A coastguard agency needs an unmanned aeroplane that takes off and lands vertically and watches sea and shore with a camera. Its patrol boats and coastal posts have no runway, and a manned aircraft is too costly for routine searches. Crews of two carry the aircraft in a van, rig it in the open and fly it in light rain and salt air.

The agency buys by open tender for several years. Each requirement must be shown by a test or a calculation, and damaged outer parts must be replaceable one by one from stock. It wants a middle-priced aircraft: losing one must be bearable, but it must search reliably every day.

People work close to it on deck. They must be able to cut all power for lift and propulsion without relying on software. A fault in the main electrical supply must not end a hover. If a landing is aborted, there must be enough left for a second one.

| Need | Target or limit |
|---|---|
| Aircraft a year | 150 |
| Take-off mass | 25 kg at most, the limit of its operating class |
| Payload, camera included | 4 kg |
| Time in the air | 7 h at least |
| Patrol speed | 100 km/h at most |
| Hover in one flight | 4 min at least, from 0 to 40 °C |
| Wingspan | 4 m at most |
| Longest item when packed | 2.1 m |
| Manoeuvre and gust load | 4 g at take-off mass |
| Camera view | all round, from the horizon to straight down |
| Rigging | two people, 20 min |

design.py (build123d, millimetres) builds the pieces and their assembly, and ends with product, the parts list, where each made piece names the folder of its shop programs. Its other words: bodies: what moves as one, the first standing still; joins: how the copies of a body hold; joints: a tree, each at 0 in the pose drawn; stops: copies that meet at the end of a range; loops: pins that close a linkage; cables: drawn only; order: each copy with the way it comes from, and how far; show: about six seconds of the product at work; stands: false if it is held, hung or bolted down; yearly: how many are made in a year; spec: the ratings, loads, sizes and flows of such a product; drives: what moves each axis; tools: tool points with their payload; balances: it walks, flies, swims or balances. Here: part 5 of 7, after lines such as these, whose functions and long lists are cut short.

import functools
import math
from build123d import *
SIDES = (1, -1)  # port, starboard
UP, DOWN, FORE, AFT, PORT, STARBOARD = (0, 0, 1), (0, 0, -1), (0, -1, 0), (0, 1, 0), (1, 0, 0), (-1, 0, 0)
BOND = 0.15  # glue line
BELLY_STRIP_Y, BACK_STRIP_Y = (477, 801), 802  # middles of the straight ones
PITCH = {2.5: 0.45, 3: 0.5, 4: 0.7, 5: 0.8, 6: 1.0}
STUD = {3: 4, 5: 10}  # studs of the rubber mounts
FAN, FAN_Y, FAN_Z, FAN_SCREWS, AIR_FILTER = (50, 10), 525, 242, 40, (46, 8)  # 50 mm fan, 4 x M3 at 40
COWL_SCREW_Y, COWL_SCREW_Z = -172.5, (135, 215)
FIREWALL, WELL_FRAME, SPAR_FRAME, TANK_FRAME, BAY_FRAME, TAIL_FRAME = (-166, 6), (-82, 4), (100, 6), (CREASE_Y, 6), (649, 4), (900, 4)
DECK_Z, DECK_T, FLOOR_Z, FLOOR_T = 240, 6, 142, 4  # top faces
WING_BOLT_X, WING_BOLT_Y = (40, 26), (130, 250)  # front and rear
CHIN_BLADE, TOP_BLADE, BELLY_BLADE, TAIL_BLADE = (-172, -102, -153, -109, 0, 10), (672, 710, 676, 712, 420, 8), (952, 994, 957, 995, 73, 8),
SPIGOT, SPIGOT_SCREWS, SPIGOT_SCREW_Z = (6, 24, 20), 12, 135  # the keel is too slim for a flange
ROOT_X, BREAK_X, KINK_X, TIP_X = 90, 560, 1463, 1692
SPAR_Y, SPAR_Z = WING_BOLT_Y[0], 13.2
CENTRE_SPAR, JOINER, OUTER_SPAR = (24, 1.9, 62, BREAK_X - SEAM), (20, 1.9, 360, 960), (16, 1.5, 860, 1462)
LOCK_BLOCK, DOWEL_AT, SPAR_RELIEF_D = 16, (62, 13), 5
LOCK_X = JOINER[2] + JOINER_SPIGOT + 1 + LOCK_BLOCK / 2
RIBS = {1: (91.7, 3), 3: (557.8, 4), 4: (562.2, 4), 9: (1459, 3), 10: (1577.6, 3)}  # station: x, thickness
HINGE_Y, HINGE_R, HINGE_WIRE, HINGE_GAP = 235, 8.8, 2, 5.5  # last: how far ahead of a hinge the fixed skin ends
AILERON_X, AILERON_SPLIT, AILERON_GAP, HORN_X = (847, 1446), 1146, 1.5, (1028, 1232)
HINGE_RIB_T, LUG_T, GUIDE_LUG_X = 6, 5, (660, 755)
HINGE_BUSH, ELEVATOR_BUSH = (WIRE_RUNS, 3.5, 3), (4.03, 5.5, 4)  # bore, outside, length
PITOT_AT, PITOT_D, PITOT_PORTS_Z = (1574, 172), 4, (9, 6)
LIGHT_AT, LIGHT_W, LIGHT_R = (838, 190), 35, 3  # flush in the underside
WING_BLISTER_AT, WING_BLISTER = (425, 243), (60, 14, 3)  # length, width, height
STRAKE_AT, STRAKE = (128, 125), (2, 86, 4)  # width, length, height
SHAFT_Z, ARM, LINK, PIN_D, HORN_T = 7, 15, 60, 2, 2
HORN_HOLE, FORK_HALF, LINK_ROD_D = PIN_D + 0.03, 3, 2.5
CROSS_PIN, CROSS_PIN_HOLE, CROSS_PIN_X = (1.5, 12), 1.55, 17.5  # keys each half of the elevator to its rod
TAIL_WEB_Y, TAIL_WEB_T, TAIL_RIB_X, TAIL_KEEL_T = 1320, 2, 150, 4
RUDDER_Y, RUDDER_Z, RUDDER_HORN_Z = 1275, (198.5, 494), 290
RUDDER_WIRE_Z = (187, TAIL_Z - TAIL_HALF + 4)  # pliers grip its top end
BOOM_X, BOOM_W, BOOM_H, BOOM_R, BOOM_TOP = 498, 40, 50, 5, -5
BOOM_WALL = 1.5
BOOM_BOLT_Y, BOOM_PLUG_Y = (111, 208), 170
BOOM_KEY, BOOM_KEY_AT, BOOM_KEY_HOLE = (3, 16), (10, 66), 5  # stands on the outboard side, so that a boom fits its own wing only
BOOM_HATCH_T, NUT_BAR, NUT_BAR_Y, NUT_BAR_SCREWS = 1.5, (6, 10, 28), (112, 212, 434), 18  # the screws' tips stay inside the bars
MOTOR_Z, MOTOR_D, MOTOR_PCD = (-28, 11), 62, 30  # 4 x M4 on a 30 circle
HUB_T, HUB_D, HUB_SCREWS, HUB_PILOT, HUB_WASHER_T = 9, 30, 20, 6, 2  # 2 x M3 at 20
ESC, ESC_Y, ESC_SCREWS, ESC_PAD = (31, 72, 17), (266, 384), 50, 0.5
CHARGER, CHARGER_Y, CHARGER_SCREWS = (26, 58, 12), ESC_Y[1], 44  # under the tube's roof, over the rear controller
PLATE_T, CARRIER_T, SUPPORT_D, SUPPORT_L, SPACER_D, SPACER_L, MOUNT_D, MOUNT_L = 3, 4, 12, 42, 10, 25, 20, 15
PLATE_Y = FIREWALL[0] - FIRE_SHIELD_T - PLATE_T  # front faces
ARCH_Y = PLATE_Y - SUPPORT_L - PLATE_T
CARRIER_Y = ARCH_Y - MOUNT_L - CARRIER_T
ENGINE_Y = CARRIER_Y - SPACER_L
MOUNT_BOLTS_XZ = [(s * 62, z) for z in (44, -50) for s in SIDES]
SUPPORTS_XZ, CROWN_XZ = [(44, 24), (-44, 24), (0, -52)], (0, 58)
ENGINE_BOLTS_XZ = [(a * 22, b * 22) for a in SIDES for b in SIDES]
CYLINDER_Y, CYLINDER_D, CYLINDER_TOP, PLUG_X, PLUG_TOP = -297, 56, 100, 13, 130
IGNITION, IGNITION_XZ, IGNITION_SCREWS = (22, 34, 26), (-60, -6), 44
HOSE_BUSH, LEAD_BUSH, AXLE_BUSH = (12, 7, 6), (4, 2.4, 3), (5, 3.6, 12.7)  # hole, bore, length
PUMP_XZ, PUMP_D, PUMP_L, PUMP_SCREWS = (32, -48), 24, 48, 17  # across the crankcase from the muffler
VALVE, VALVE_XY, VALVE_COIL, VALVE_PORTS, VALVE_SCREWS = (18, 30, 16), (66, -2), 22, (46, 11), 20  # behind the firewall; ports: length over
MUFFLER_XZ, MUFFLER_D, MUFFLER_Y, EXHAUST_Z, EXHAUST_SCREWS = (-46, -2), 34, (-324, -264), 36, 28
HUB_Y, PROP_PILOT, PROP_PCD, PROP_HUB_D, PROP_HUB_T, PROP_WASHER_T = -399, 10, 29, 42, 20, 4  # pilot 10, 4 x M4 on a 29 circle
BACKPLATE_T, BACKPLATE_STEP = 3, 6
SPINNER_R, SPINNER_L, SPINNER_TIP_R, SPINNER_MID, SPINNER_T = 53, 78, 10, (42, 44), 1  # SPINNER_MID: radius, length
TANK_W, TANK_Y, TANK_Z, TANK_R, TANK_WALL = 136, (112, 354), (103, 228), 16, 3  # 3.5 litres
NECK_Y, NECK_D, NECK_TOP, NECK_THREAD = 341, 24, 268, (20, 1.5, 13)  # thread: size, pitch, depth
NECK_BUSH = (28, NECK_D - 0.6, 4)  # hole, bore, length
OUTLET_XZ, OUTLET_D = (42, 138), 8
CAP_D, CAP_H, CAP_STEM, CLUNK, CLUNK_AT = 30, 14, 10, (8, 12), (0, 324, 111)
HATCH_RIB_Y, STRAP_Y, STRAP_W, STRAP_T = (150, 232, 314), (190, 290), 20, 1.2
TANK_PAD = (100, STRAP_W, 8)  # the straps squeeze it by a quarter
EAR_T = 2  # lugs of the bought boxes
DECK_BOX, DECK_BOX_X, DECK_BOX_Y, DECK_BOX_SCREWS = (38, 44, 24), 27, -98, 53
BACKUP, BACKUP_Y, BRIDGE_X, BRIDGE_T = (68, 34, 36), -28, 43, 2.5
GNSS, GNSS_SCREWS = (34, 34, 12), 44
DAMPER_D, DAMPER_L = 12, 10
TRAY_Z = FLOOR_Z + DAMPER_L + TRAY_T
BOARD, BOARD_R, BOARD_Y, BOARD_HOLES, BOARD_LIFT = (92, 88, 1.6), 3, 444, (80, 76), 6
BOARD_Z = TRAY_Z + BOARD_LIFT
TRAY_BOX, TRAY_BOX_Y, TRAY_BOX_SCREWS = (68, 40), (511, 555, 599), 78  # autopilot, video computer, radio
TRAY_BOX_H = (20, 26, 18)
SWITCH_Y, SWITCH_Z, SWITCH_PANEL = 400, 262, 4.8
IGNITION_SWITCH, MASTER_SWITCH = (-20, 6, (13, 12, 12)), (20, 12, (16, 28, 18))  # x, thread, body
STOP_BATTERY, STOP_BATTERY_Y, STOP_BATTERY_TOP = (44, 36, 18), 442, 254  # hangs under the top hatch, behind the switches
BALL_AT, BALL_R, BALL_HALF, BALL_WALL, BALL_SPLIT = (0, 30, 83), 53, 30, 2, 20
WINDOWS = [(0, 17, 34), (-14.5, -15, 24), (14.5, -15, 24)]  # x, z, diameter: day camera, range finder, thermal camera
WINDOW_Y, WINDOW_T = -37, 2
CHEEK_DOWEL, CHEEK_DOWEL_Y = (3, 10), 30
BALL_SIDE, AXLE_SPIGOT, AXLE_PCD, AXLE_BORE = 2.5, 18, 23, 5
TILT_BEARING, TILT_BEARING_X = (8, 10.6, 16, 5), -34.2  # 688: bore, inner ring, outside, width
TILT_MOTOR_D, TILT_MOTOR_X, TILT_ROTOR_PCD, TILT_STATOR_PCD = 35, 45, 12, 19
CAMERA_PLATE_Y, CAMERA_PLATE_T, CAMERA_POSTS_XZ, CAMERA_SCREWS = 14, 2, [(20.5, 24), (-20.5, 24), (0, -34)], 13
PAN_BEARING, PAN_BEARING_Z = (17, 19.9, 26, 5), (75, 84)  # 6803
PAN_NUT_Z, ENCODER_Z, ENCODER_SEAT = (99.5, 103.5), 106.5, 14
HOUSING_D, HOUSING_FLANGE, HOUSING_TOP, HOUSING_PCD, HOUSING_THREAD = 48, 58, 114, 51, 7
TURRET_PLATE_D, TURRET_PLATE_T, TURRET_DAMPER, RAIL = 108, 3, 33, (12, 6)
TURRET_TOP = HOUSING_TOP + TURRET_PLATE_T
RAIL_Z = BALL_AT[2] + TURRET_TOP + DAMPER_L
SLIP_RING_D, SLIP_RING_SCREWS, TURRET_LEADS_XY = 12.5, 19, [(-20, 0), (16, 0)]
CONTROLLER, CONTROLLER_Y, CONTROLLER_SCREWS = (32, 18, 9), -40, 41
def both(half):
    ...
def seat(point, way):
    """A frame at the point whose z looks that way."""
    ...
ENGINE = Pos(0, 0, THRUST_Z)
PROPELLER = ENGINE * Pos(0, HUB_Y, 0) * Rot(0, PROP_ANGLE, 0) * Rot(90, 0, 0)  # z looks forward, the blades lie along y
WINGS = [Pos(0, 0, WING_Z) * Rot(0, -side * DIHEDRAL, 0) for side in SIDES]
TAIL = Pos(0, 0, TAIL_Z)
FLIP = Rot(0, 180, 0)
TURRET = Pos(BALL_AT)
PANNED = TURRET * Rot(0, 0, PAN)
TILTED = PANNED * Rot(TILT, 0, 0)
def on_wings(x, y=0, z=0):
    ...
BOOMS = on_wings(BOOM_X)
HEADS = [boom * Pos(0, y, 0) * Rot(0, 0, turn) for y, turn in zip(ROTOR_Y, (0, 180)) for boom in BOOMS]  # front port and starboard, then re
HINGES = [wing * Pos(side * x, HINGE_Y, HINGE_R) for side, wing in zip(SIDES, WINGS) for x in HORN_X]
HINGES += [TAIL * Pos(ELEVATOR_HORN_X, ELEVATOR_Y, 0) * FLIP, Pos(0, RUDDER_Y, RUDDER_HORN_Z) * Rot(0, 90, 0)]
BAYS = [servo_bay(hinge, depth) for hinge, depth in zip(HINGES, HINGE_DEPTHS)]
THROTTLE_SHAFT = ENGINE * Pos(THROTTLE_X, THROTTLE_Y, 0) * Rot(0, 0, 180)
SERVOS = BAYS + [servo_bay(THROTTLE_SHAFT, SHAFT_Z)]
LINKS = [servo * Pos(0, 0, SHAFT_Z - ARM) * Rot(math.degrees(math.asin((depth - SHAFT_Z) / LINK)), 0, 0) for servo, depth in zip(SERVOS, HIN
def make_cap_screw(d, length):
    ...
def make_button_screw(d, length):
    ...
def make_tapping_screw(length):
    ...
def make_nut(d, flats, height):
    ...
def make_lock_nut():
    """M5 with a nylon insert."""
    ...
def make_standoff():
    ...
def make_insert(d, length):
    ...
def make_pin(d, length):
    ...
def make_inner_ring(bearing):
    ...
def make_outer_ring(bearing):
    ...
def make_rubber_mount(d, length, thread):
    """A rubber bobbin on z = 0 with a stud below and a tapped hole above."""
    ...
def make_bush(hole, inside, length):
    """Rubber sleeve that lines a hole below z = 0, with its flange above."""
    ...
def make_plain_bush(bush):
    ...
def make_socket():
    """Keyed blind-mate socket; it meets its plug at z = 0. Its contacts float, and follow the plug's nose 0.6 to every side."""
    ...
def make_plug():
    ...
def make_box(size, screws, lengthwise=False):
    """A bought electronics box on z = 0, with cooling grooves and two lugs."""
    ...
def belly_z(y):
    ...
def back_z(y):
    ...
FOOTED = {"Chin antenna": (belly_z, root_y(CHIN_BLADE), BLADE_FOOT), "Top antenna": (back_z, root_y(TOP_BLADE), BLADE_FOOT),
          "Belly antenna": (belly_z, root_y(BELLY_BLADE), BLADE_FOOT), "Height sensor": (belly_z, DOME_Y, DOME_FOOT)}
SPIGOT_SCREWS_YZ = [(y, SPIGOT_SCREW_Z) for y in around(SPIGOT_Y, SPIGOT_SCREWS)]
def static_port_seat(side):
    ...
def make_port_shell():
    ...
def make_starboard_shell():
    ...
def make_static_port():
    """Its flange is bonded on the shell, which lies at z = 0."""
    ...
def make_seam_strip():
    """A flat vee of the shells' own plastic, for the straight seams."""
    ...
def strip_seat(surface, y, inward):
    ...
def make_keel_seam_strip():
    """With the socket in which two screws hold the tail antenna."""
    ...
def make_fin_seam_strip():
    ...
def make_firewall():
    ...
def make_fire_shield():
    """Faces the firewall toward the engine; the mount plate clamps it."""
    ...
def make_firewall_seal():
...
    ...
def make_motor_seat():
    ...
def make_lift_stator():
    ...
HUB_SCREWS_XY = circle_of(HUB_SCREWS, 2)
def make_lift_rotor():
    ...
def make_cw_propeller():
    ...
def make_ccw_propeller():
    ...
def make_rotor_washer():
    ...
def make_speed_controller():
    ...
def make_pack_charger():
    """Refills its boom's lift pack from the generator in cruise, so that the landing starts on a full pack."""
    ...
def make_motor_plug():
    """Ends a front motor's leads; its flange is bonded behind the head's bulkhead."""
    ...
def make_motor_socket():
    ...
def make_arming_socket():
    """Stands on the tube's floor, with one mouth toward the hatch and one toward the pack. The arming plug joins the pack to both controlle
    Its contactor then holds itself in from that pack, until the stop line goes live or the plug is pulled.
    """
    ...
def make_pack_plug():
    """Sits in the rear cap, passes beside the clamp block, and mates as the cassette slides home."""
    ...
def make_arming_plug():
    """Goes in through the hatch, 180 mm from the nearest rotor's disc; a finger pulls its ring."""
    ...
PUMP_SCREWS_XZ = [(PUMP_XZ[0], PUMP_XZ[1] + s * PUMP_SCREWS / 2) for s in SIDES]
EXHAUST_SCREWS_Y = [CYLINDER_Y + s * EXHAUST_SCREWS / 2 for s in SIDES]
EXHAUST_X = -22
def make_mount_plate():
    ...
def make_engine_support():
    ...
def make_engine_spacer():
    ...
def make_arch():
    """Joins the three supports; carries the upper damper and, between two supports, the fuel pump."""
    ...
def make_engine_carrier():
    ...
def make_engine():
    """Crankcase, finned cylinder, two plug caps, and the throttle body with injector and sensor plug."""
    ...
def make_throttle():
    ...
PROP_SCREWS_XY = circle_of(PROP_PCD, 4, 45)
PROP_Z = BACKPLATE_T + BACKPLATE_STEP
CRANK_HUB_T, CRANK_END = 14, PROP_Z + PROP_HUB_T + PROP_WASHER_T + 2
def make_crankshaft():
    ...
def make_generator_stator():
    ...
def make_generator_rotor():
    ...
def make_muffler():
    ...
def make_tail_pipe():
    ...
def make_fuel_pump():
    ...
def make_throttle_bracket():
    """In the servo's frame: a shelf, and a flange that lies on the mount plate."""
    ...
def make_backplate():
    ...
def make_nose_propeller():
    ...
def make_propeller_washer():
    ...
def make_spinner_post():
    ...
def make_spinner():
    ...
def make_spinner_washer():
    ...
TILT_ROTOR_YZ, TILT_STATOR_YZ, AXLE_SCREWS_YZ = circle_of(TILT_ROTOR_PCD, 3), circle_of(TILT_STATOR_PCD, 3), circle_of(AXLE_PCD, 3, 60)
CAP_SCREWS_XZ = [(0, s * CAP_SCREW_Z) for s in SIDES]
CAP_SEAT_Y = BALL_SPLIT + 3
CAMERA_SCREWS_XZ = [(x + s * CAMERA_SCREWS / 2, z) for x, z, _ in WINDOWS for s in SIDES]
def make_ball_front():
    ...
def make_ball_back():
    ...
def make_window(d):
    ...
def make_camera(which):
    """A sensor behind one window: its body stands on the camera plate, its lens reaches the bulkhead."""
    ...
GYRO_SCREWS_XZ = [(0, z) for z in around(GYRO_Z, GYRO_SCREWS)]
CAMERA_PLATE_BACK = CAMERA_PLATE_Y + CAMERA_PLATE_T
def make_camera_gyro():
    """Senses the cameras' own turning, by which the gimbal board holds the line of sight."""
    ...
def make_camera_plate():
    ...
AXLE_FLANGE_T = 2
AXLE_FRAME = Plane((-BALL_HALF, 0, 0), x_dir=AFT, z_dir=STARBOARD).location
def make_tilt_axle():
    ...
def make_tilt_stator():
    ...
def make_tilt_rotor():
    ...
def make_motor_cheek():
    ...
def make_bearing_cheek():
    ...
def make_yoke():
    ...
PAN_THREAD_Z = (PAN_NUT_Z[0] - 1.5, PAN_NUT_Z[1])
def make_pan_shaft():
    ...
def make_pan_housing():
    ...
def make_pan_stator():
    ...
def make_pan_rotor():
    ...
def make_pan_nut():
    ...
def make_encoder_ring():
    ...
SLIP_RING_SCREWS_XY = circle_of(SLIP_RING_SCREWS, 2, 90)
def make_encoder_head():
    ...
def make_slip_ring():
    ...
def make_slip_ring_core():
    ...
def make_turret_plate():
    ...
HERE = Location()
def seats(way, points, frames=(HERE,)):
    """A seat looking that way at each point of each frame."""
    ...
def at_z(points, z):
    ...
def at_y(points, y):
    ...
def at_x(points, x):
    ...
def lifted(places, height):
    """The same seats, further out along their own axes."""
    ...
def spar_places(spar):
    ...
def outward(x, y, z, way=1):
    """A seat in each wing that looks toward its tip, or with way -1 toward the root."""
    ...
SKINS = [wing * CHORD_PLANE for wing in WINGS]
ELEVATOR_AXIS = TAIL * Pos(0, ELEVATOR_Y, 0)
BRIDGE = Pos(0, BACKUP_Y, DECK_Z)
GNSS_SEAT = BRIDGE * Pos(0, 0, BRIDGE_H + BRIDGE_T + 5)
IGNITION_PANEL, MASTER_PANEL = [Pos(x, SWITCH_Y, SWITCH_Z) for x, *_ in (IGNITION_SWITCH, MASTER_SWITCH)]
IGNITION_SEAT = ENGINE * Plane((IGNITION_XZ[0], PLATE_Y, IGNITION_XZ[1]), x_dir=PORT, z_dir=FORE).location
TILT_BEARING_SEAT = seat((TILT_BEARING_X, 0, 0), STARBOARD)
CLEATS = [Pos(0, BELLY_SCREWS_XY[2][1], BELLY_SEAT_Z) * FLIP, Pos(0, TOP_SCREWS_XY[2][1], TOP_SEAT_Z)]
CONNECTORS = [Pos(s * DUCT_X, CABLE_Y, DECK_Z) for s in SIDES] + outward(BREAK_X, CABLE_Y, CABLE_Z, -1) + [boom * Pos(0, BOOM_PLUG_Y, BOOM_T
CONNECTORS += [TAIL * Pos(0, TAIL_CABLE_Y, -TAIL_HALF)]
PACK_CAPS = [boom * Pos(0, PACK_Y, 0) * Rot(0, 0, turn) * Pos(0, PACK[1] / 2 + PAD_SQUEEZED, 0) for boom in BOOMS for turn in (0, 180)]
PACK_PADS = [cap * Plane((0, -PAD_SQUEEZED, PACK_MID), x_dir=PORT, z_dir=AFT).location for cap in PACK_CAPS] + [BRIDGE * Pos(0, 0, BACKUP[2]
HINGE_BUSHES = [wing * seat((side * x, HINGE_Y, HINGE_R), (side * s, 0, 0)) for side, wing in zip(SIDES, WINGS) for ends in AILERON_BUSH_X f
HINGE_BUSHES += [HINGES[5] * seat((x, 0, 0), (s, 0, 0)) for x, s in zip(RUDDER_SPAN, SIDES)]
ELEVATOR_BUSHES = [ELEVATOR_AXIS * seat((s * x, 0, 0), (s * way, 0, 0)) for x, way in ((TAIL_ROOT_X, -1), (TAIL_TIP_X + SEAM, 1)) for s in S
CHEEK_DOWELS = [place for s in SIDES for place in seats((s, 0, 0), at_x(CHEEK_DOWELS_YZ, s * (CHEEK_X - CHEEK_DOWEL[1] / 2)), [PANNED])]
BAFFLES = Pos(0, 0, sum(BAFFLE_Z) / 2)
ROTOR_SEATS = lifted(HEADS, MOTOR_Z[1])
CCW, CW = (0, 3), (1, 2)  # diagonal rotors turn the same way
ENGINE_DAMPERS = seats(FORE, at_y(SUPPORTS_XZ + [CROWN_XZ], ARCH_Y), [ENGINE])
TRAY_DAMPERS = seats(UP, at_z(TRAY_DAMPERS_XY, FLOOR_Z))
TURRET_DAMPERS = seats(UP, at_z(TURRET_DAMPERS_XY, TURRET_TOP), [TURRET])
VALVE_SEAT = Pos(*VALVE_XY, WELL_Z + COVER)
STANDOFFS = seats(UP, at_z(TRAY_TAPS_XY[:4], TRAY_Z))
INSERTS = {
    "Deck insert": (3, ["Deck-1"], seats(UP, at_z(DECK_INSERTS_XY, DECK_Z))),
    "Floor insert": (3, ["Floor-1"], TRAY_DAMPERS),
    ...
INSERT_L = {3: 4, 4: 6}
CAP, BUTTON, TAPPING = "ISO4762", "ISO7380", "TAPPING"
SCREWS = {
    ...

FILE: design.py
    "Tilt stator screw": (CAP, 2.5, 6, seats(PORT, at_x(TILT_STATOR_YZ, TILT_MOTOR_X + 2.5), [PANNED])),
    "Tilt rotor screw": (CAP, 2.5, 5, seats(STARBOARD, at_x(TILT_ROTOR_YZ, BALL_HALF - BALL_SIDE), [TILTED])),
    "Axle screw": (TAPPING, 2.2, 6.5, seats(STARBOARD, at_x(AXLE_SCREWS_YZ, -BALL_HALF - AXLE_FLANGE_T), [TILTED])),
    "Camera screw": (CAP, 2.5, 6, seats(AFT, at_y(CAMERA_SCREWS_XZ, CAMERA_PLATE_BACK), [TILTED])),
    "Gyro screw": (CAP, 2.5, 5, seats(AFT, at_y(GYRO_SCREWS_XZ, CAMERA_PLATE_BACK + EAR_T), [TILTED])),
    "Camera plate screw": (TAPPING, 2.2, 6.5, seats(AFT, at_y(CAMERA_POSTS_XZ, CAMERA_PLATE_BACK), [TILTED])),
    "Ball screw": (TAPPING, 2.2, 9.5, seats(AFT, at_y(CAP_SCREWS_XZ, CAP_SEAT_Y), [TILTED])),
}
LINK_PINS = seats(PORT, [(-FORK_HALF, 0, 0)], LINKS)
CLEVIS_PINS = [link * Pos(0, LINK, 0) for link in LINKS[:-1]] + [LINKS[-1] * Pos(0, LINK, 0) * FLIP]


def screws(name):
    standard, d, length, places = SCREWS[name]
    screw = make_tapping_screw(length) if standard == TAPPING else {CAP: make_cap_screw, BUTTON: make_button_screw}[standard](d, length)
    return [place * screw for place in places]


def inserts(name):
    d, _, places = INSERTS[name]
    return [place * make_insert(d, INSERT_L[d]) for place in places]


def copies(piece, places):
    return [place * piece for place in places]


if __name__ == "__main__":
    assembly = Compound(children=[
        HERE * make_port_shell(),  # Port shell-1
        HERE * make_starboard_shell(),  # Starboard shell-1
        *copies(make_seam_strip(), [strip_seat(belly_z, y, 1) for y in BELLY_STRIP_Y] + [strip_seat(back_z, BACK_STRIP_Y, -1)]),  # Seam strip
        HERE * make_keel_seam_strip(),  # Keel seam strip-1
        HERE * make_fin_seam_strip(),  # Fin seam strip-1
        *copies(make_static_port(), map(static_port_seat, SIDES)),  # Static port
        HERE * make_firewall(),  # Firewall-1
        HERE * make_fire_shield(),  # Fire shield-1
        HERE * make_firewall_seal(),  # Firewall seal-1
        HERE * make_well_frame(),  # Well frame-1
        HERE * make_spar_frame(),  # Spar frame-1
        HERE * make_tank_frame(),  # Tank frame-1
        HERE * make_bay_frame(),  # Bay frame-1
        HERE * make_tail_frame(),  # Tail frame-1
        HERE * make_fin_post(),  # Fin post-1
        FIN_SPAR_TOP * make_fin_spar(),  # Fin spar-1
        *copies(make_spar_tape(), [FIN_SPAR_TOP, FIN_SPAR_TOP * Rot(0, 0, 180)]),  # Spar tape
        HERE * make_fin_shoe(),  # Fin shoe-1
        HERE * make_fin_frame(),  # Fin frame-1
        HERE * make_lower_fin_rib(),  # Lower fin rib-1
        HERE * make_upper_fin_rib(),  # Upper fin rib-1
        HERE * make_deck(),  # Deck-1
        HERE * make_floor(),  # Floor-1
        *copies(make_cleat(), CLEATS),  # Cleat
        *copies(make_wing_nut(), seats(UP, at_z(WING_BOLTS_XY, DECK_Z - DECK_T))),  # Wing nut
        *copies(make_firewall_nut(), seats(FORE, at_y(MOUNT_BOLTS_XZ, sum(FIREWALL)), [ENGINE])),  # Firewall nut
        *copies(make_payload_rail(), [Pos(s * TURRET_DAMPER, 0, RAIL_Z) for s in SIDES]),  # Payload rail
        HERE * make_turret_well(),  # Turret well-1
        HERE * make_belly_hatch(),  # Belly hatch-1
        HERE * make_filler_well(),  # Filler well-1
        HERE * make_top_hatch(),  # Top hatch-1
        Pos(0, FAN_Y, FAN_Z) * make_air_filter(),  # Air filter-1
        Pos(0, FAN_Y, FAN_Z) * make_fan(),  # Fan-1
        HERE * make_hatch_seal(),  # Hatch seal-1
        Pos(0, NECK_Y, NECK_BUSH_Z) * make_bush(*NECK_BUSH),  # Neck grommet-1
        HERE * make_port_cowl(),  # Port cowl-1
        HERE * make_starboard_cowl(),  # Starboard cowl-1
        HERE * make_cowl_seam_strip(),  # Cowl seam strip-1
        HERE * make_heat_shield(),  # Heat shield-1
        HERE * make_muffler_scoop(),  # Muffler scoop-1
        *copies(make_cowl_tab(), [HERE, Pos(0, 0, sum(COWL_SCREW_Z)) * FLIP]),  # Cowl tab
        HERE * make_port_hood_seat(),  # Port hood seat-1
        HERE * make_starboard_hood_seat(),  # Starboard hood seat-1
        HERE * make_port_hood(),  # Port hood-1
        HERE * make_starboard_hood(),  # Starboard hood-1
        HERE * make_hood_bow(),  # Hood bow-1
        HERE * make_inlet_lip(),  # Inlet lip-1
        *copies(make_cooling_baffle(), [BAFFLES, BAFFLES * FLIP]),  # Cooling baffle
        DUCT_ROOF * make_duct_roof(),  # Duct roof-1
        HERE * make_port_fairing(),  # Port fairing-1
        HERE * make_starboard_fairing(),  # Starboard fairing-1
        HERE * make_fairing_front(),  # Fairing front-1
        HERE * make_fairing_bow(),  # Fairing bow-1
        HERE * make_tail_cone(),  # Tail cone-1
        HERE * make_fin_cap(),  # Fin cap-1
        HERE * make_blade_antenna("Chin antenna", CHIN_BLADE),  # Chin antenna-1
        HERE * make_blade_antenna("Top antenna", TOP_BLADE),  # Top antenna-1
        HERE * make_blade_antenna("Belly antenna", BELLY_BLADE),  # Belly antenna-1
        HERE * make_tail_antenna(),  # Tail antenna-1
        HERE * make_height_sensor(),  # Height sensor-1
        HERE * make_chin_antenna_mount(),  # Chin antenna mount-1
        HERE * make_top_antenna_mount(),  # Top antenna mount-1
        HERE * make_belly_antenna_mount(),  # Belly antenna mount-1
        HERE * make_height_sensor_mount(),  # Height sensor mount-1
        HERE * make_tank(),  # Tank-1
        Pos(0, NECK_Y, NECK_TOP) * make_filler_cap(),  # Filler cap-1
        seat((OUTLET_XZ[0], TANK_Y[0], OUTLET_XZ[1]), FORE) * make_tank_outlet(),  # Tank outlet-1
        seat(CLUNK_AT, AFT) * make_clunk(),  # Clunk-1
        VALVE_SEAT * make_fuel_valve(),  # Fuel valve-1
        *copies(make_tank_pad(), [Pos(0, y, DECK_Z - DECK_T - TANK_PAD[2]) for y in STRAP_Y]),  # Tank pad
        *copies(make_tank_strap(), [Pos(0, y, 0) for y in STRAP_Y]),  # Tank strap
        Pos(DECK_BOX_X, DECK_BOX_Y, DECK_Z) * make_box(DECK_BOX, DECK_BOX_SCREWS, lengthwise=True),  # Generator controller-1
        Pos(-DECK_BOX_X, DECK_BOX_Y, DECK_Z) * make_box(DECK_BOX, DECK_BOX_SCREWS, lengthwise=True),  # Engine controller-1
        BRIDGE * make_pack(BACKUP),  # Backup pack-1
        BRIDGE * make_battery_bridge(),  # Battery bridge-1
        GNSS_SEAT * make_box(GNSS, GNSS_SCREWS),  # Satellite receiver-1
        *copies(make_rubber_mount(DAMPER_D, DAMPER_L, 3), TRAY_DAMPERS),  # Tray damper
        HERE * make_avionics_tray(),  # Avionics tray-1
        *copies(make_standoff(), STANDOFFS),  # Standoff
        Pos(0, BOARD_Y, BOARD_Z) * make_power_board(),  # Power board-1
        Pos(0, TRAY_BOX_Y[0], TRAY_Z) * make_box((*TRAY_BOX, TRAY_BOX_H[0]), TRAY_BOX_SCREWS),  # Autopilot-1
        Pos(0, TRAY_BOX_Y[1], TRAY_Z) * make_box((*TRAY_BOX, TRAY_BOX_H[1]), TRAY_BOX_SCREWS),  # Video computer-1
        Pos(0, TRAY_BOX_Y[2], TRAY_Z) * make_box((*TRAY_BOX, TRAY_BOX_H[2]), TRAY_BOX_SCREWS),  # Radio-1
        IGNITION_PANEL * Pos(0, 0, -SWITCH_PANEL) * make_switch(IGNITION_SWITCH),  # Ignition switch-1
        IGNITION_PANEL * make_nut(IGNITION_SWITCH[1], 10, 3),  # Switch nut-1
        MASTER_PANEL * Pos(0, 0, -SWITCH_PANEL) * make_switch(MASTER_SWITCH),  # Master switch-1
        MASTER_PANEL * make_nut(MASTER_SWITCH[1], 16, 3),  # Master switch nut-1
        Pos(0, STOP_BATTERY_Y, STOP_BATTERY_TOP - STOP_BATTERY[2]) * make_pack(STOP_BATTERY),  # Stop battery-1

        ENGINE * make_mount_plate(),  # Mount plate-1
        *copies(make_engine_support(), seats(FORE, at_y(SUPPORTS_XZ, PLATE_Y), [ENGINE])),  # Engine support
        ENGINE * seat((PUMP_XZ[0], PLATE_Y, PUMP_XZ[1]), FORE) * make_bush(*HOSE_BUSH),  # Hose grommet-1
        ENGINE * make_arch(),  # Arch-1
        *copies(make_rubber_mount(MOUNT_D, MOUNT_L, 5), ENGINE_DAMPERS),  # Engine damper
        ENGINE * seat((CROWN_XZ[0], ARCH_Y + PLATE_T, CROWN_XZ[1]), AFT) * make_lock_nut(),  # Crown nut-1
        ENGINE * make_engine_carrier(),  # Engine carrier-1
        *copies(make_engine_spacer(), seats(FORE, at_y(ENGINE_BOLTS_XZ, CARRIER_Y), [ENGINE])),  # Engine spacer
        ENGINE * make_engine(),  # Engine-1
        PROPELLER * make_crankshaft(),  # Crankshaft-1
        THROTTLE_SHAFT * make_throttle(),  # Throttle-1
        PROPELLER * make_generator_stator(),  # Generator stator-1
        PROPELLER * make_generator_rotor(),  # Generator rotor-1
        ENGINE * make_muffler(),  # Muffler-1
        ENGINE * seat((MUFFLER_XZ[0] - MUFFLER_D / 2, CYLINDER_Y, MUFFLER_XZ[1]), STARBOARD) * make_tail_pipe(),  # Tail pipe-1
        ENGINE * make_fuel_pump(),  # Fuel pump-1

        IGNITION_SEAT * make_box(IGNITION, IGNITION_SCREWS, lengthwise=True),  # Ignition box-1
        SERVOS[-1] * make_throttle_bracket(),  # Throttle bracket-1
        PROPELLER * make_backplate(),  # Backplate-1
        PROPELLER * Pos(0, 0, PROP_Z) * make_nose_propeller(),  # Nose propeller-1
        PROPELLER * Pos(0, 0, PROP_Z + PROP_HUB_T) * make_propeller_washer(),  # Propeller washer-1
        PROPELLER * Pos(0, 0, CRANK_END) * make_spinner_post(),  # Spinner post-1
        PROPELLER * Pos(0, 0, BACKPLATE_T + SPINNER_L) * FLIP * make_spinner(),  # Spinner-1
        PROPELLER * Pos(0, 0, BACKPLATE_T + SPINNER_L) * make_spinner_washer(),  # Spinner washer-1

        HERE * make_wing_centre(),  # Wing centre-1
        HERE * make_dihedral_brace(),  # Dihedral brace-1
        *copies(make_torque_arm(), [Pos(s * WING_BOLT_X[1], 0, 0) for s in SIDES]),  # Torque arm
        SKINS[0] * make_port_centre_upper_skin(),  # Port centre upper skin-1
        SKINS[0] * make_port_centre_lower_skin(),  # Port centre lower skin-1
        SKINS[1] * make_starboard_centre_upper_skin(),  # Starboard centre upper skin-1
        SKINS[1] * make_starboard_centre_lower_skin(),  # Starboard centre lower skin-1
        SKINS[0] * make_port_outer_upper_skin(),  # Port outer upper skin-1
        SKINS[0] * make_port_outer_lower_skin(),  # Port outer lower skin-1
        SKINS[1] * make_starboard_outer_upper_skin(),  # Starboard outer upper skin-1
        SKINS[1] * make_starboard_outer_lower_skin(),  # Starboard outer lower skin-1
        WINGS[0] * make_port_centre_core(),  # Port centre core-1
        WINGS[1] * make_starboard_centre_core(),  # Starboard centre core-1
        WINGS[0] * make_port_outer_core(),  # Port outer core-1
        WINGS[1] * make_starboard_outer_core(),  # Starboard outer core-1
        *copies(make_wing_light(), on_wings(*LIGHT_AT)),  # Wing light
        *copies(make_wing_blister(), on_wings(*WING_BLISTER_AT, -BOND)),  # Wing blister
        *copies(make_strake(), on_wings(*STRAKE_AT, -BOND)),  # Strake
        *copies(make_rib_1(), on_wings(RIBS[1][0])),  # Rib 1
        *copies(make_rib_3(), on_wings(RIBS[3][0])),  # Rib 3
        *copies(make_rib_4(), on_wings(RIBS[4][0])),  # Rib 4
        *copies(make_rib_9(), on_wings(RIBS[9][0])),  # Rib 9
        *copies(make_rib_10(), on_wings(RIBS[10][0])),  # Rib 10
        *copies(make_centre_spar(), spar_places(CENTRE_SPAR)),  # Centre spar
        *copies(make_joiner(), spar_places(JOINER)),  # Joiner
        *copies(make_joiner_nose(), outward(JOINER[2], SPAR_Y, SPAR_Z, -1)),  # Joiner nose
        *copies(make_lock_block(), on_wings(LOCK_X, SPAR_Y, SPAR_Z)),  # Lock block
        *copies(make_outer_spar(), spar_places(OUTER_SPAR)),  # Outer spar
        *copies(make_centre_rear_spar(), on_wings(sum(CENTRE_WEB) / 2)),  # Centre rear spar
        *copies(make_outer_rear_spar(), on_wings(sum(OUTER_WEB) / 2)),  # Outer rear spar
        *copies(make_hardpoint(), BOOMS),  # Hardpoint
        *copies(make_pin(6, 20), outward(BREAK_X - 10, *DOWEL_AT)),  # Dowel
        *copies(make_socket(), CONNECTORS),  # Socket
        *copies(make_plug(), CONNECTORS),  # Plug
        WINGS[0] * make_port_winglet(),  # Port winglet-1
        WINGS[1] * make_starboard_winglet(),  # Starboard winglet-1
        SKINS[0] * Pos(PITOT_AT) * make_pitot_mast(),  # Pitot mast-1
        WINGS[0] * make_airspeed_sensor(),  # Airspeed sensor-1
        *copies(make_hinge_rib(), on_wings(AILERON_X[0] - HINGE_RIB_T / 2) + on_wings(AILERON_X[1] + HINGE_RIB_T / 2)),  # Hinge rib
        *copies(make_hinge_lug(), [place for x in (AILERON_SPLIT, *GUIDE_LUG_X) for place in on_wings(x)]),  # Hinge lug
        *copies(make_aileron_wire(), on_wings(sum(AILERON_WIRE_X) / 2, HINGE_Y, HINGE_R)),  # Aileron wire
        HINGES[0] * make_port_inner_aileron(),  # Port inner aileron-1
        HINGES[1] * make_port_outer_aileron(),  # Port outer aileron-1
        HINGES[2] * make_starboard_inner_aileron(),  # Starboard inner aileron-1
        HINGES[3] * make_starboard_outer_aileron(),  # Starboard outer aileron-1
        *copies(make_horn(), HINGES),  # Horn
        *copies(make_plain_bush(HINGE_BUSH), HINGE_BUSHES),  # Hinge bush
        *copies(make_servo_frame(), BAYS),  # Servo frame
        *copies(make_servo_cover(), BAYS),  # Servo cover
        *copies(make_servo(), SERVOS),  # Servo
        *copies(make_servo_output(), lifted(SERVOS, SHAFT_Z)),  # Servo output
        *copies(make_pushrod(), LINKS),  # Pushrod
        *copies(make_pin(PIN_D, 2 * FORK_HALF), LINK_PINS),  # Link pin
        *copies(make_clevis_pin(), CLEVIS_PINS),  # Clevis pin

        *copies(make_tail_skin(), [TAIL, TAIL * FLIP]),  # Tail skin
        TAIL * FLIP * make_mirrored_tail_skin(),  # Mirrored tail skin-1
        TAIL * make_tail_servo_skin(),  # Tail servo skin-1
        TAIL * make_tail_spar(),  # Tail spar-1
        *copies(make_tail_seam_strip(), [TAIL, TAIL * FLIP]),  # Tail seam strip
        *copies(make_tail_rib(), [TAIL * Pos(s * TAIL_RIB_X, 0, 0) for s in SIDES]),  # Tail rib
        TAIL * make_tail_centre(),  # Tail centre-1
        *copies(make_tail_tip(), [TAIL, TAIL * FLIP]),  # Tail tip
        ELEVATOR_AXIS * make_port_elevator(),  # Port elevator-1
        ELEVATOR_AXIS * FLIP * make_starboard_elevator(),  # Starboard elevator-1
        ELEVATOR_AXIS * make_elevator_rod(),  # Elevator rod-1
        *copies(make_plain_bush(ELEVATOR_BUSH), ELEVATOR_BUSHES),  # Elevator bush
        *copies(make_pin(*CROSS_PIN), [ELEVATOR_AXIS * Pos(s * CROSS_PIN_X, 0, -CROSS_PIN[1] / 2) for s in SIDES]),  # Cross pin
        HINGES[5] * make_rudder(),  # Rudder-1
        Pos(0, RUDDER_Y, sum(RUDDER_WIRE_Z) / 2) * Rot(0, 90, 0) * make_rudder_wire(),  # Rudder wire-1

        *copies(make_boom_tube(), BOOMS),  # Boom tube
        *copies(make_boom_hatch(), BOOMS),  # Boom hatch
        *copies(make_nut_bar(), [boom * Pos(BOOM_WALL - BOOM_W / 2, y, BOOM_MID) for boom in BOOMS for y in NUT_BAR_Y]),  # Nut bar
        *copies(make_pin(*BOOM_KEY), on_wings(BOOM_X + BOOM_KEY_AT[0], BOOM_KEY_AT[1], BOOM_TOP)),  # Boom key
        *copies(make_boom_saddle(), BOOMS),  # Boom saddle
        *copies(make_clamp_block(), [boom * Pos(0, y, 0) for boom in BOOMS for y in BOOM_BOLT_Y]),  # Clamp block
        *copies(make_boom_sleeve(), seats(UP, [(0, y, SLEEVE_Z) for y in BOOM_BOLT_Y], BOOMS)),  # Boom sleeve
        *copies(make_front_motor_head(), HEADS[:2]),  # Front motor head
        *copies(make_rear_motor_head(), HEADS[2:]),  # Rear motor head
        *copies(make_motor_seat(), HEADS),  # Motor seat
        *copies(make_lift_stator(), HEADS),  # Lift stator
        *copies(make_lift_rotor(), HEADS),  # Lift rotor
        *copies(make_motor_plug(), HEADS[:2]),  # Motor plug
        *copies(make_motor_socket(), HEADS[:2]),  # Motor socket
        *copies(make_ccw_propeller(), [ROTOR_SEATS[k] for k in CCW]),  # CCW propeller
        *copies(make_cw_propeller(), [ROTOR_SEATS[k] for k in CW]),  # CW propeller
        *copies(make_rotor_washer(), lifted(ROTOR_SEATS, HUB_T)),  # Rotor washer
        *copies(make_lift_pack(), [boom * Pos(0, PACK_Y, PACK_Z) for boom in BOOMS]),  # Lift pack
        *copies(make_pack_cap(), PACK_CAPS),  # Pack cap
        *copies(make_pack_pad(), PACK_PADS),  # Pack pad
        *copies(make_pack_tray(), BOOMS),  # Pack tray
        *copies(make_pack_bed(), BOOMS),  # Pack bed
        *copies(make_pack_plug(), BOOMS),  # Pack plug
        *copies(make_speed_controller(), [boom * Pos(0, y, BOOM_FLOOR) for boom in BOOMS for y in ESC_Y]),  # Speed controller
        *copies(make_pack_charger(), [boom * Pos(0, CHARGER_Y, BOOM_ROOF) * FLIP for boom in BOOMS]),  # Pack charger
        *copies(make_arming_socket(), BOOMS),  # Arming socket
        *copies(make_arming_plug(), BOOMS),  # Arming plug

        *copies(make_rubber_mount(DAMPER_D, DAMPER_L, 3), TURRET_DAMPERS),  # Turret damper
        TURRET * make_turret_plate(),  # Turret plate-1
        TURRET * Pos(0, CONTROLLER_Y, TURRET_TOP) * make_box(CONTROLLER, CONTROLLER_SCREWS),  # Gimbal board-1
        *copies(make_bush(*LEAD_BUSH), seats(UP, at_z(TURRET_LEADS_XY, TURRET_TOP), [TURRET])),  # Lead grommet
        TURRET * make_slip_ring(),  # Slip ring-1
        TURRET * make_encoder_head(),  # Encoder head-1
        TURRET * make_pan_housing(),  # Pan housing-1
        TURRET * make_pan_stator(),  # Pan stator-1
        *copies(make_outer_ring(PAN_BEARING), [TURRET * Pos(0, 0, z) for z in PAN_BEARING_Z]),  # Pan outer ring
        *copies(make_inner_ring(PAN_BEARING), [PANNED * Pos(0, 0, z) for z in PAN_BEARING_Z]),  # Pan inner ring
        PANNED * make_pan_shaft(),  # Pan shaft-1
        PANNED * make_pan_rotor(),  # Pan rotor-1
        PANNED * make_pan_nut(),  # Pan nut-1
        PANNED * make_encoder_ring(),  # Encoder ring-1
        PANNED * make_slip_ring_core(),  # Slip ring core-1
        PANNED * make_yoke(),  # Yoke-1
        *copies(make_pin(*CHEEK_DOWEL), CHEEK_DOWELS),  # Cheek dowel
        PANNED * make_motor_cheek(),  # Motor cheek-1
        PANNED * make_bearing_cheek(),  # Bearing cheek-1
        PANNED * make_tilt_stator(),  # Tilt stator-1
        PANNED * TILT_BEARING_SEAT * make_outer_ring(TILT_BEARING),  # Tilt outer ring-1
        TILTED * TILT_BEARING_SEAT * make_inner_ring(TILT_BEARING),  # Tilt inner ring-1
        TILTED * make_tilt_rotor(),  # Tilt rotor-1
        TILTED * AXLE_FRAME * make_tilt_axle(),  # Tilt axle-1
        TILTED * seat((BALL_SIDE - BALL_HALF, 0, 0), PORT) * make_bush(*AXLE_BUSH),  # Axle grommet-1
        TILTED * make_ball_front(),  # Ball front-1
        TILTED * make_ball_back(),  # Ball back-1
        TILTED * make_camera_plate(),  # Camera plate-1
        TILTED * make_camera_gyro(),  # Camera gyro-1
        TILTED * make_camera(0),  # Day camera-1
        TILTED * make_camera(1),  # Range finder-1
        TILTED * make_camera(2),  # Thermal camera-1
        TILTED * seat((WINDOWS[0][0], WINDOW_Y, WINDOWS[0][1]), FORE) * make_window(WINDOWS[0][2]),  # Day window-1
        TILTED * seat((WINDOWS[1][0], WINDOW_Y, WINDOWS[1][1]), FORE) * make_window(WINDOWS[1][2]),  # Laser window-1
        TILTED * seat((WINDOWS[2][0], WINDOW_Y, WINDOWS[2][1]), FORE) * make_window(WINDOWS[2][2]),  # Thermal window-1

        *inserts("Deck insert"),  # Deck insert
        *inserts("Floor insert"),  # Floor insert
        *inserts("Cleat insert"),  # Cleat insert
        *inserts("Filler insert"),  # Filler insert
        *inserts("Fan insert"),  # Fan insert
        *inserts("Antenna insert"),  # Antenna insert
        *inserts("Well insert"),  # Well insert
        *inserts("Cowl insert"),  # Cowl insert
        *inserts("Hood insert"),  # Hood insert
        *inserts("Bridge insert"),  # Bridge insert
        *inserts("Wing insert"),  # Wing insert
        *inserts("Yoke insert"),  # Yoke insert
        *inserts("Fin insert"),  # Fin insert
        *inserts("Head insert"),  # Head insert
        *screws("Belly screw"),  # Belly screw
        *screws("Top hatch screw"),  # Top hatch screw
        *screws("Dorsal screw"),  # Dorsal screw
        *screws("Hood screw"),  # Hood screw
        *screws("Side screw"),  # Side screw
        *screws("Antenna screw"),  # Antenna screw
        *screws("Keel screw"),  # Keel screw
        *screws("Fan screw"),  # Fan screw
        *screws("Valve screw"),  # Valve screw
        *screws("Deck box screw"),  # Deck box screw
        *screws("Bridge screw"),  # Bridge screw
        *screws("Receiver screw"),  # Receiver screw
        *screws("Tray screw"),  # Tray screw
        *screws("Board screw"),  # Board screw
        *screws("Tray box screw"),  # Tray box screw
        *screws("Mount screw"),  # Mount screw
        *screws("Support screw"),  # Support screw
        *screws("Carrier screw"),  # Carrier screw
        *screws("Engine screw"),  # Engine screw
        *screws("Muffler screw"),  # Muffler screw
        *screws("Pump screw"),  # Pump screw
        *screws("Ignition screw"),  # Ignition screw
        *screws("Bracket screw"),  # Bracket screw
        *screws("Propeller screw"),  # Propeller screw
        *screws("Spinner screw"),  # Spinner screw
        *screws("Front wing bolt"),  # Front wing bolt
        *screws("Rear wing bolt"),  # Rear wing bolt
        *screws("Torque arm screw"),  # Torque arm screw
        *screws("Panel lock screw"),  # Panel lock screw
        *screws("Servo screw"),  # Servo screw
        *screws("Cover screw"),  # Cover screw
        *screws("Tailplane screw"),  # Tailplane screw
        *screws("Boom bolt"),  # Boom bolt
        *screws("Head screw"),  # Head screw
        *screws("Seat screw"),  # Seat screw
        *screws("Motor screw"),  # Motor screw
        *screws("Rotor screw"),  # Rotor screw
        *screws("Controller screw"),  # Controller screw
        *screws("Charger screw with thread lock"),  # Charger screw with thread lock
        *screws("Arming screw"),  # Arming screw
        *screws("Boom hatch screw"),  # Boom hatch screw
        *screws("Rail screw"),  # Rail screw
        *screws("Housing screw"),  # Housing screw
        *screws("Slip ring screw"),  # Slip ring screw
        *screws("Gimbal board screw"),  # Gimbal board screw
        *screws("Yoke screw"),  # Yoke screw
        *screws("Cheek screw"),  # Cheek screw
        *screws("Tilt stator screw"),  # Tilt stator screw
        *screws("Tilt rotor screw"),  # Tilt rotor screw
        *screws("Axle screw"),  # Axle screw
        *screws("Camera screw"),  # Camera screw
        *screws("Gyro screw"),  # Gyro screw
        *screws("Camera plate screw"),  # Camera plate screw
        *screws("Ball screw"),  # Ball screw
    ])


# ---------------------------------------------------------------- The product

GREY, DARK, BLACK, RAW = "#c2c4c6 paint", "#2b2d30 paint", "black plastic", "aluminium"
ALUMINIUM, PLYWOOD = "aluminium 6061-T6", "plywood"
HANDS = ("Port", "Starboard")


def made(material, finish, *names):
    return {name: {"folder": name.lower().replace(" ", "_"), "material": material, "finish": finish} for name in names}


def thread(d, start, way, depth, male=False, pitch=None):
    return {"male": male, "d": d, "pitch": pitch or PITCH[d], "from": list(start), "to": list(Vector(start) + Vector(way) * depth)}


def taps(d, depth, way, starts):
    return [thread(d, start, way, depth) for start in starts]


def bought(name, grams, finish, material, threads=()):
    return {"bought": name, "grams": grams, "finish": finish, "material": material, **({"threads": list(threads)} if threads else {})}


def rubber_mount(d, length, size, grams):
    threads = [thread(size, (0, 0, 0), DOWN, STUD[size], male=True), thread(size, (0, 0, length), DOWN, 0.7 * length)]
    return bought(f"silicone mount {d} x {length}, M{size} male-female", grams, "black rubber", "silicone", threads)


def numbered(name, *numbers):
    return [f"{name}-{n}" for n in numbers]


def every(name, count):
    return numbered(name, *range(1, count + 1))


def share(name, part=0, parts=1):
    """The copies of a screw or insert; or, where several like units have them, those of one unit."""
    count = len((SCREWS.get(name) or INSERTS[name])[-1]) // parts
    return numbered(name, *range(part * count + 1, (part + 1) * count + 1))


WING_SKINS = [f"{hand} {panel} {face} skin" for hand in HANDS for panel in ("centre", "outer") for face in ("upper", "lower")]
AILERONS = [f"{hand} {place} aileron" for hand in HANDS for place in ("inner", "outer")]
FOOT_MOUNTS = [f"{name} mount" for name in FOOTED]
WING_CORES = [f"{hand} {panel} core" for hand in HANDS for panel in ("centre", "outer")]
SHELL_STRIPS = [*every("Seam strip", 3), "Keel seam strip-1", "Fin seam strip-1"]
BONDED_INSERTS = ("Deck insert", "Floor insert")  # in plywood
ENGINE_UNIT = "two-stroke petrol motor 33 cc, 3.1 hp at 8000 rpm, with fuel injection and starter-generator 28 V 250 W"
LIFT_MOTOR = "brushless outrunner motor 44 V 2500 W, 170 rpm/V, with Hall index for parking"
SERVO_UNIT = "thin wing servo 7.4 V 6 W, steel gears, 1 N m"
PAN_MOTOR, TILT_MOTOR = "frameless gimbal motor 44 x 8, 12 V 8 W", "gimbal motor 35 x 15 with absolute encoder, 12 V 6 W"
ENCODER, SLIP_RING = "off-axis absolute magnetic encoder 5 V 0.2 W", "slip ring capsule 12.5, 18 ways, 2 A"

PIECES = {
    **made("ASA", GREY, *[f"{hand} {half}" for half in ("shell", "fairing") for hand in HANDS], *WING_SKINS, "Tail skin", "Mirrored tail skin", "Tail servo skin", "Servo cover", "Strake"),
    **made("PA6-GF30", GREY, *[f"{hand} {half}" for half in ("cowl", "hood") for hand in HANDS]),
    **made("ASA", "grey plastic", "Servo frame", "Seam strip"),
    **made("PA6-GF30", GREY, "Front motor head", "Rear motor head"),
    **made(PLYWOOD, "birch", "Firewall", "Well frame", "Spar frame", "Tank frame", "Bay frame", "Tail frame", "Fin post", "Deck", "Floor", *[f"Rib {n}" for n in RIBS],
           "Centre rear spar", "Outer rear spar", "Tail rib", "Fin frame", "Lower fin rib", "Upper fin rib"),
    **made("PA12", GREY, "Belly hatch", "Top hatch", "Fairing front", "Tail cone", "Fin cap", "Wing centre", "Port winglet", "Starboard winglet", *AILERONS, "Hinge rib",
           "Tail centre", "Tail tip", "Port elevator", "Starboard elevator", "Rudder", "Boom saddle", "Wing blister", "Yoke", "Motor cheek", "Bearing cheek", "Ball front", "Ball back"),
    **made("PA12", DARK, "Turret well", "Inlet lip"),
    **made("PA12", "grey plastic", "Cleat", "Cowl tab", "Port hood seat", "Starboard hood seat", "Hood bow", "Fairing bow", "Battery bridge", "Throttle bracket", "Hinge lug", "Pack cap",
           "Joiner nose", "Keel seam strip", "Fin seam strip", "Cowl seam strip", "Tail seam strip"),
    **made(ALUMINIUM, RAW, "Wing nut", "Firewall nut", "Payload rail", "Avionics tray", "Mount plate", "Engine support", "Arch", "Engine carrier", "Engine spacer", "Backplate",
           "Propeller washer", "Spinner post", "Torque arm", "Nut bar", "Lock block", "Outer spar", "Tail spar", "Hardpoint", "Elevator rod", "Boom sleeve", "Motor seat", "Rotor washer", "Turret plate", "Pan housing", "Pan shaft", "Tilt axle", "Camera plate"),
    **made(ALUMINIUM, GREY, "Boom tube", "Boom hatch"),
    **made("aluminium 7075-T6", RAW, "Dihedral brace", "Centre spar", "Joiner"),
    **made("aluminium 5052-H32", GREY, "Spinner"),
    **made("aluminium 5052-H32", RAW, "Cooling baffle", "Duct roof"),
    **made("stainless steel 304", "stainless steel", "Aileron wire", "Rudder wire", "Fire shield"),
    **made("phenolic laminate", BLACK, "Horn"),
    **made("HDPE", "white plastic", "Tank"),
    **made("foam", "black foam", "Tank pad", "Pack pad", "Air filter"),
    **made("foam", "white foam", *WING_CORES),  # a rigid structural grade
    **made("rubber NBR", "black rubber", "Firewall seal"),
    **made("FR4", "green", "Power board"),
    **made(ALUMINIUM, RAW, "Fin spar", "Clamp block"),
    **made("PA12", GREY, "Filler well", "Muffler scoop"),  # bears petrol
    **made("PA12", "grey plastic", "Fin shoe", *FOOT_MOUNTS),
    **made("ASA", "grey plastic", "Pack tray"),
    "Chin antenna": bought("blade antenna for the video link, 2.3 GHz", 45, GREY, "PA6-GF30"),
    "Top antenna": bought("blade antenna for the command link, 400 MHz", 50, GREY, "PA6-GF30"),
    "Belly antenna": bought("blade antenna for the transponder, 1090 MHz", 25, GREY, "PA6-GF30"),
    "Tail antenna": bought("blade antenna for the command link, 2.4 GHz", 20, GREY, "PA6-GF30", taps(3, SPIGOT[0], PORT, at_x(SPIGOT_SCREWS_YZ, -SPIGOT[0] / 2))),
    "Height sensor": bought("radar height sensor in its dome, 5 V 1 W", 25, "#85878a paint", "PC"),
    "Pitot mast": bought("pitot-static probe for two 2 mm hoses", 4, DARK, "aluminium"),
    "Airspeed sensor": bought("differential pressure sensor 2.5 kPa, temperature-compensated, CAN, 5 V 0.1 W", 6, BLACK, "PA6"),
    "Static port": bought("static port 8 mm, for 2 mm hose", 0.3, DARK, "aluminium"),
    "Wing light": bought("flush LED marker light 35 x 35, CAN, 5 V 1 W", 9, "#10161f paint", "PC"),
    "Filler cap": bought("vented screw cap M20 x 1.5 with seal and roll-over valve", 14, BLACK, "acetal", [thread(NECK_THREAD[0], (0, 0, 0), DOWN, CAP_STEM, male=True, pitch=NECK_THREAD[1])]),
    "Neck grommet": bought("grommet 28, for a 24 pipe", 1.5, "black rubber", "rubber FKM"),
    "Hatch seal": bought("self-adhesive closed-cell foam tape 5 x 3", 2, "black foam", "foam"),
    "Tank outlet": bought("push-in tank outlet with barbs and clips for 3 mm hose", 4, "black rubber", "rubber FKM"),
    "Clunk": bought("fuel pick-up weight with filter, for 3 mm hose", 5, "brass", "brass"),
    "Fuel valve": bought("solenoid petrol valve, normally closed, for 3 mm hose, 12 V 3 W", 45, RAW, "aluminium", taps(3, 6, UP, [(0, y, 0) for y in both(VALVE_SCREWS / 2)])),
    "Spinner washer": bought("wide washer 5.3 x 20 x 1, A2", 2, DARK, "stainless steel 304"),
    "Fan": bought("fan 50 x 10, IP55, 12 V 1 W", 20, BLACK, "PA6"),
    "Tank strap": bought("hook-and-loop strap 20 x 650", 12, "black fabric", "fabric"),
    "Heat shield": bought("self-adhesive heat shield, aluminium on glass cloth, 0.8 mm", 4, RAW, "glass"),
    "Hose grommet": bought("flanged rubber bush 12 x 7 x 6", 0.5, "black rubber", "rubber NBR"),
    "Lead grommet": bought("grommet 4 x 2.4", 0.1, "black rubber", "rubber NBR"),
    "Axle grommet": bought("sleeve grommet 5 x 3.6", 0.2, "black rubber", "silicone"),
    "Generator controller": bought("starter-generator controller and rectifier with CAN, 28 V 250 W", 90, DARK, "aluminium"),

    "Engine controller": bought("engine control unit with CAN, 12 V 3 W", 70, DARK, "aluminium"),
    "Backup pack": bought("lithium pack 6S 22 V 1.3 Ah with protection and thermistor", 190, "blue plastic", "PVC"),
    "Stop battery": bought("lithium pack 6S 22 V 0.3 Ah with protection", 55, "blue plastic", "PVC"),
    "Satellite receiver": bought("satellite receiver with antenna and compass, 5 V 0.5 W", 30, BLACK, "ABS"),
    "Autopilot": bought("autopilot with three inertial units, barometer with hose ports, two CAN buses, a serial port and two supply inputs, 5 V 3 W", 80, DARK, "aluminium"),
    "Video computer": bought("video computer, 12 V 8 W", 120, DARK, "aluminium"),
    "Radio": bought("data link radio and transponder with a serial port and a stop relay, one contact closing and one opening, 12 V 8 W", 95, DARK, "aluminium"),
    "Ignition switch": bought("two-pole changeover locking toggle switch, sealed, 28 V 5 A", 5, "chrome", "brass", [thread(IGNITION_SWITCH[1], (0, 0, 8), DOWN, 8, male=True, pitch=0.75)]),
    "Master switch": bought("two-pole locking toggle switch, sealed, 28 V 25 A", 22, "chrome", "brass", [thread(MASTER_SWITCH[1], (0, 0, 8), DOWN, 8, male=True, pitch=0.75)]),
    "Master switch nut": bought("panel nut M12 x 0.75", 2, "chrome", "brass", [thread(MASTER_SWITCH[1], (0, 0, 3), DOWN, 3, pitch=0.75)]),
    "Switch nut": {"bought": "ISO4035 M6x0.75"},
    "Standoff": bought("hexagon standoff M3 x 6, male-female", 1, "brass", "brass", [thread(3, (0, 0, 0), DOWN, STUD[3], male=True), thread(3, (0, 0, BOARD_LIFT), DOWN, BOARD_LIFT - 1)]),
    "Tray damper": rubber_mount(DAMPER_D, DAMPER_L, 3, 3),
    "Turret damper": rubber_mount(DAMPER_D, DAMPER_L, 3, 3),
    "Engine damper": rubber_mount(MOUNT_D, MOUNT_L, 5, 14),
    "Crown nut": {"bought": "ISO7040 M5"},
    "Engine": bought(ENGINE_UNIT, 950, "#4a4c50 paint", "aluminium", taps(5, 12, FORE, at_y(ENGINE_BOLTS_XZ, ENGINE_Y)) + taps(4, 10, PORT, [(EXHAUST_X, y, EXHAUST_Z) for y in EXHAUST_SCREWS_Y])),
    "Crankshaft": bought(ENGINE_UNIT, 300, "steel", "steel", taps(4, 12, DOWN, at_z(PROP_SCREWS_XY, 0)) + taps(5, 14, DOWN, [(0, 0, CRANK_END)])),
    "Throttle": bought(ENGINE_UNIT, 10, "brass", "brass"),
    "Generator stator": bought(ENGINE_UNIT, 190, "copper", "steel"),
    "Generator rotor": bought(ENGINE_UNIT, 110, DARK, "steel"),
    "Muffler": bought("muffler for a 33 cc engine", 150, RAW, "aluminium", [thread(12, (MUFFLER_XZ[0] - MUFFLER_D / 2, CYLINDER_Y, MUFFLER_XZ[1]), PORT, 12, pitch=1)]),
    "Tail pipe": bought("tail pipe M12 x 1", 12, "stainless steel", "stainless steel", [thread(12, (0, 0, -9), UP, 9, male=True, pitch=1)]),
    "Fuel pump": bought("fuel pump with regulator and push-in fittings, 3 bar, 12 V 6 W", 100, RAW, "aluminium", taps(3, 7, FORE, at_y(PUMP_SCREWS_XZ, ARCH_Y))),
    "Ignition box": bought("twin capacitive ignition, 12 V 5 W", 110, RAW, "aluminium"),
    "Nose propeller": bought("carbon propeller 17 x 12 inch", 110, DARK, "carbon"),
    "CCW propeller": bought("carbon propeller 22 x 7.2 inch, counter-clockwise", 50, "#1b1c1e paint", "carbon"),
    "CW propeller": bought("carbon propeller 22 x 7.2 inch, clockwise", 50, "#1b1c1e paint", "carbon"),
    "Lift stator": bought(LIFT_MOTOR, 200, "copper", "aluminium", taps(4, 7, UP, at_z(MOTOR_SCREWS_XY, MOTOR_Z[0]))),
    "Lift rotor": bought(LIFT_MOTOR, 130, DARK, "aluminium", taps(3, 7, DOWN, at_z(HUB_SCREWS_XY, MOTOR_Z[1]))),
    "Lift pack": bought("lithium pack 12S 45.6 V 5.2 Ah, 130 A, 25C high-voltage polymer cells, with protection, balancing, thermistor and 40 W heating foil", 1185, "blue plastic", "PVC"),
    "Speed controller": bought("brushless speed controller 12S 60 A, 80 A for 10 s, to 55 V, with CAN, rotor parking and thermal pad", 70, DARK, "aluminium", taps(3, 6, UP, [(0, s * ESC_SCREWS / 2, 0) for s in SIDES])),
    "Pack charger": bought("isolated DC-DC charger 28 V 45 W, output 52.2 V 0.8 A, with input fold-back, blocking diode and thermal pad", 35, DARK, "aluminium",
                           taps(3, 6, UP, [(0, s * CHARGER_SCREWS / 2, 0) for s in SIDES])),
    "Arming socket": bought("arming socket 150 A with fuse and self-holding solid-state contactor, 18 to 28 V trip input and fused charge inlet", 65, BLACK, "PA6", taps(3, 6, UP, at_z(ARMING_SCREWS_XY, BOOM_FLOOR))),
    "Arming plug": bought("arming plug 150 A, anti-spark, with pull ring", 12, "#c2c4c6 plastic", "PA6"),
    "Pack plug": bought("two-pole blind-mate battery plug 150 A", 12, BLACK, "PA6"),
    "Spar tape": bought("structural acrylic foam tape 12 x 0.5", 1, "grey foam", "foam"),
    "Pack bed": bought("double-sided foam tape 25 x 0.5", 2, "black foam", "foam"),
    "Motor plug": bought("keyed three-pole motor plug 75 A, with flange", 5, BLACK, "PA6"),
    "Motor socket": bought("keyed three-pole motor socket 75 A", 5, BLACK, "PA6"),
    "Socket": bought("blind-mate socket 12 mm with floating contacts, 10 ways, 5 A", 3, BLACK, "PA6"),
    "Plug": bought("blind-mate plug 12 mm, 10 ways, 5 A", 3, BLACK, "PA6"),
    "Dowel": {"bought": "ISO2338 6x20"},
    "Link pin": {"bought": "ISO2338 2x6"},
    "Clevis pin": {**bought("clevis pin 2 mm with spring clip", 0.4, "steel", "spring steel"), "flexible": True},
    "Hinge bush": bought("polymer plain bush 2 x 3.5 x 3", 0.03, "grey plastic", "acetal"),
    "Elevator bush": bought("polymer plain bush 4 x 5.5 x 4", 0.06, "grey plastic", "acetal"),
    "Boom key": {"bought": "ISO2338 3x16"},
    "Cheek dowel": {"bought": "ISO2338 3x10"},
    "Cross pin": {"bought": "ISO2338 1.5x12"},
    "Servo": bought(SERVO_UNIT, 25, "red paint", "aluminium"),
    "Servo output": bought(SERVO_UNIT, 3, "steel", "steel"),
    "Pushrod": bought("pushrod M2.5 with two forks, one for a clevis pin", 4, "blackened steel", "steel"),
    "Gimbal board": bought("two-axis gimbal controller, 12 V 2 W", 12, BLACK, "ABS"),
    "Camera gyro": bought("inertial unit for a gimbal, three gyros and three accelerometers, 5 V 0.1 W", 2, BLACK, "ABS"),
    "Slip ring": bought(SLIP_RING, 8, BLACK, "ABS"),
    "Slip ring core": bought(SLIP_RING, 3, "brass", "brass"),
    "Encoder head": bought(ENCODER, 5, "green plastic", "FR4", taps(2.5, 5, DOWN, at_z(SLIP_RING_SCREWS_XY, HOUSING_TOP))),
    "Encoder ring": bought(ENCODER, 5, "steel", "steel"),
    "Pan stator": bought(PAN_MOTOR, 42, "copper", "steel"),
    "Pan rotor": bought(PAN_MOTOR, 22, "steel", "steel"),
    "Pan nut": bought("thin lock nut M17 x 1", 5, "steel", "steel", [thread(PAN_BEARING[0], (0, 0, PAN_NUT_Z[1]), DOWN, PAN_NUT_Z[1] - PAN_NUT_Z[0], pitch=1)]),
    "Pan outer ring": {"bought": "BEARING 6803"},
    "Pan inner ring": {"bought": "BEARING 6803"},
    "Tilt outer ring": {"bought": "BEARING 688"},
    "Tilt inner ring": {"bought": "BEARING 688"},
    "Tilt stator": bought(TILT_MOTOR, 26, DARK, "aluminium", taps(2.5, 5, STARBOARD, at_x(TILT_STATOR_YZ, TILT_MOTOR_X))),
    "Tilt rotor": bought(TILT_MOTOR, 18, DARK, "aluminium", taps(2.5, 3.6, PORT, at_x(TILT_ROTOR_YZ, BALL_HALF))),
    **{name: bought(unit, grams, BLACK, "aluminium", taps(2.5, 5, FORE, at_y(CAMERA_SCREWS_XZ[2 * k : 2 * k + 2], CAMERA_PLATE_Y))) for k, (name, unit, grams) in enumerate(
        [("Day camera", "zoom camera 10x, 12 V 2.5 W", 85), ("Range finder", "laser range finder 5 V 1 W", 35), ("Thermal camera", "thermal camera 640 x 512, 5 V 1 W", 35)])},
    "Day window": bought("coated glass window 34 x 2", 5, "#10161f paint", "glass"),
    "Laser window": bought("coated glass window 24 x 2", 2, "#10161f paint", "glass"),
    "Thermal window": bought("germanium window 24 x 2", 5, "#30343c paint", "glass"),
    **{name: {"bought": f"INSERT M{d}x{INSERT_L[d]}"} for name, (d, *_) in INSERTS.items()},
    **{name: bought("knurled threaded bush M3 x 4, for bonding", 0.2, "brass", "brass", taps(3, INSERT_L[3], DOWN, [(0, 0, 0)])) for name in BONDED_INSERTS},
    **{name: {"bought": f"{standard} {'M' * (standard != TAPPING)}{d}x{length}", "finish": "stainless steel"} for name, (standard, d, length, _) in SCREWS.items()},
}
PIECES["Tank"]["threads"] = [thread(NECK_THREAD[0], (0, NECK_Y, NECK_TOP), DOWN, NECK_THREAD[2], pitch=NECK_THREAD[1])]
PIECES["Pan shaft"]["threads"] = [thread(PAN_BEARING[0], (0, 0, PAN_THREAD_Z[1]), DOWN, PAN_THREAD_Z[1] - PAN_THREAD_Z[0], male=True, pitch=1)]

# What moves.
ROTORS = ["port front rotor", "starboard front rotor", "port rear rotor", "starboard rear rotor"]
ROTOR_BLADES = ["CCW propeller-1", "CW propeller-1", "CW propeller-2", "CCW propeller-2"]
CONTROLS = [name.lower() for name in AILERONS] + ["elevator", "rudder", "throttle"]
SURFACE_BUSHES = [numbered("Hinge bush", 2 * k + 1, 2 * k + 2) for k in range(4)] + [[], numbered("Hinge bush", 9, 10)]
CONTROL_PIECES = [[f"{name}-1", *SURFACE_BUSHES[k], f"Horn-{k + 1}"] for k, name in enumerate(AILERONS)]
CONTROL_PIECES += [["Starboard elevator-1", "Port elevator-1", "Elevator rod-1", *every("Cross pin", 2), "Horn-5"], ["Rudder-1", *SURFACE_BUSHES[5], "Horn-6"], ["Throttle-1"]]
CONTROL_AXES, THROWS = HINGES + [THROTTLE_SHAFT], [20] * 4 + [25, 25, 40]


def toward(frame, way):
    return list((frame * Pos(way)).position - frame.position)


def hinge(name, on, frame, axis, limits=None):
    return {"name": name, "type": "hinge", "on": on, "moves": name, "at": list(frame.position), "axis": toward(frame, axis), **({"range": list(limits)} if limits else {})}
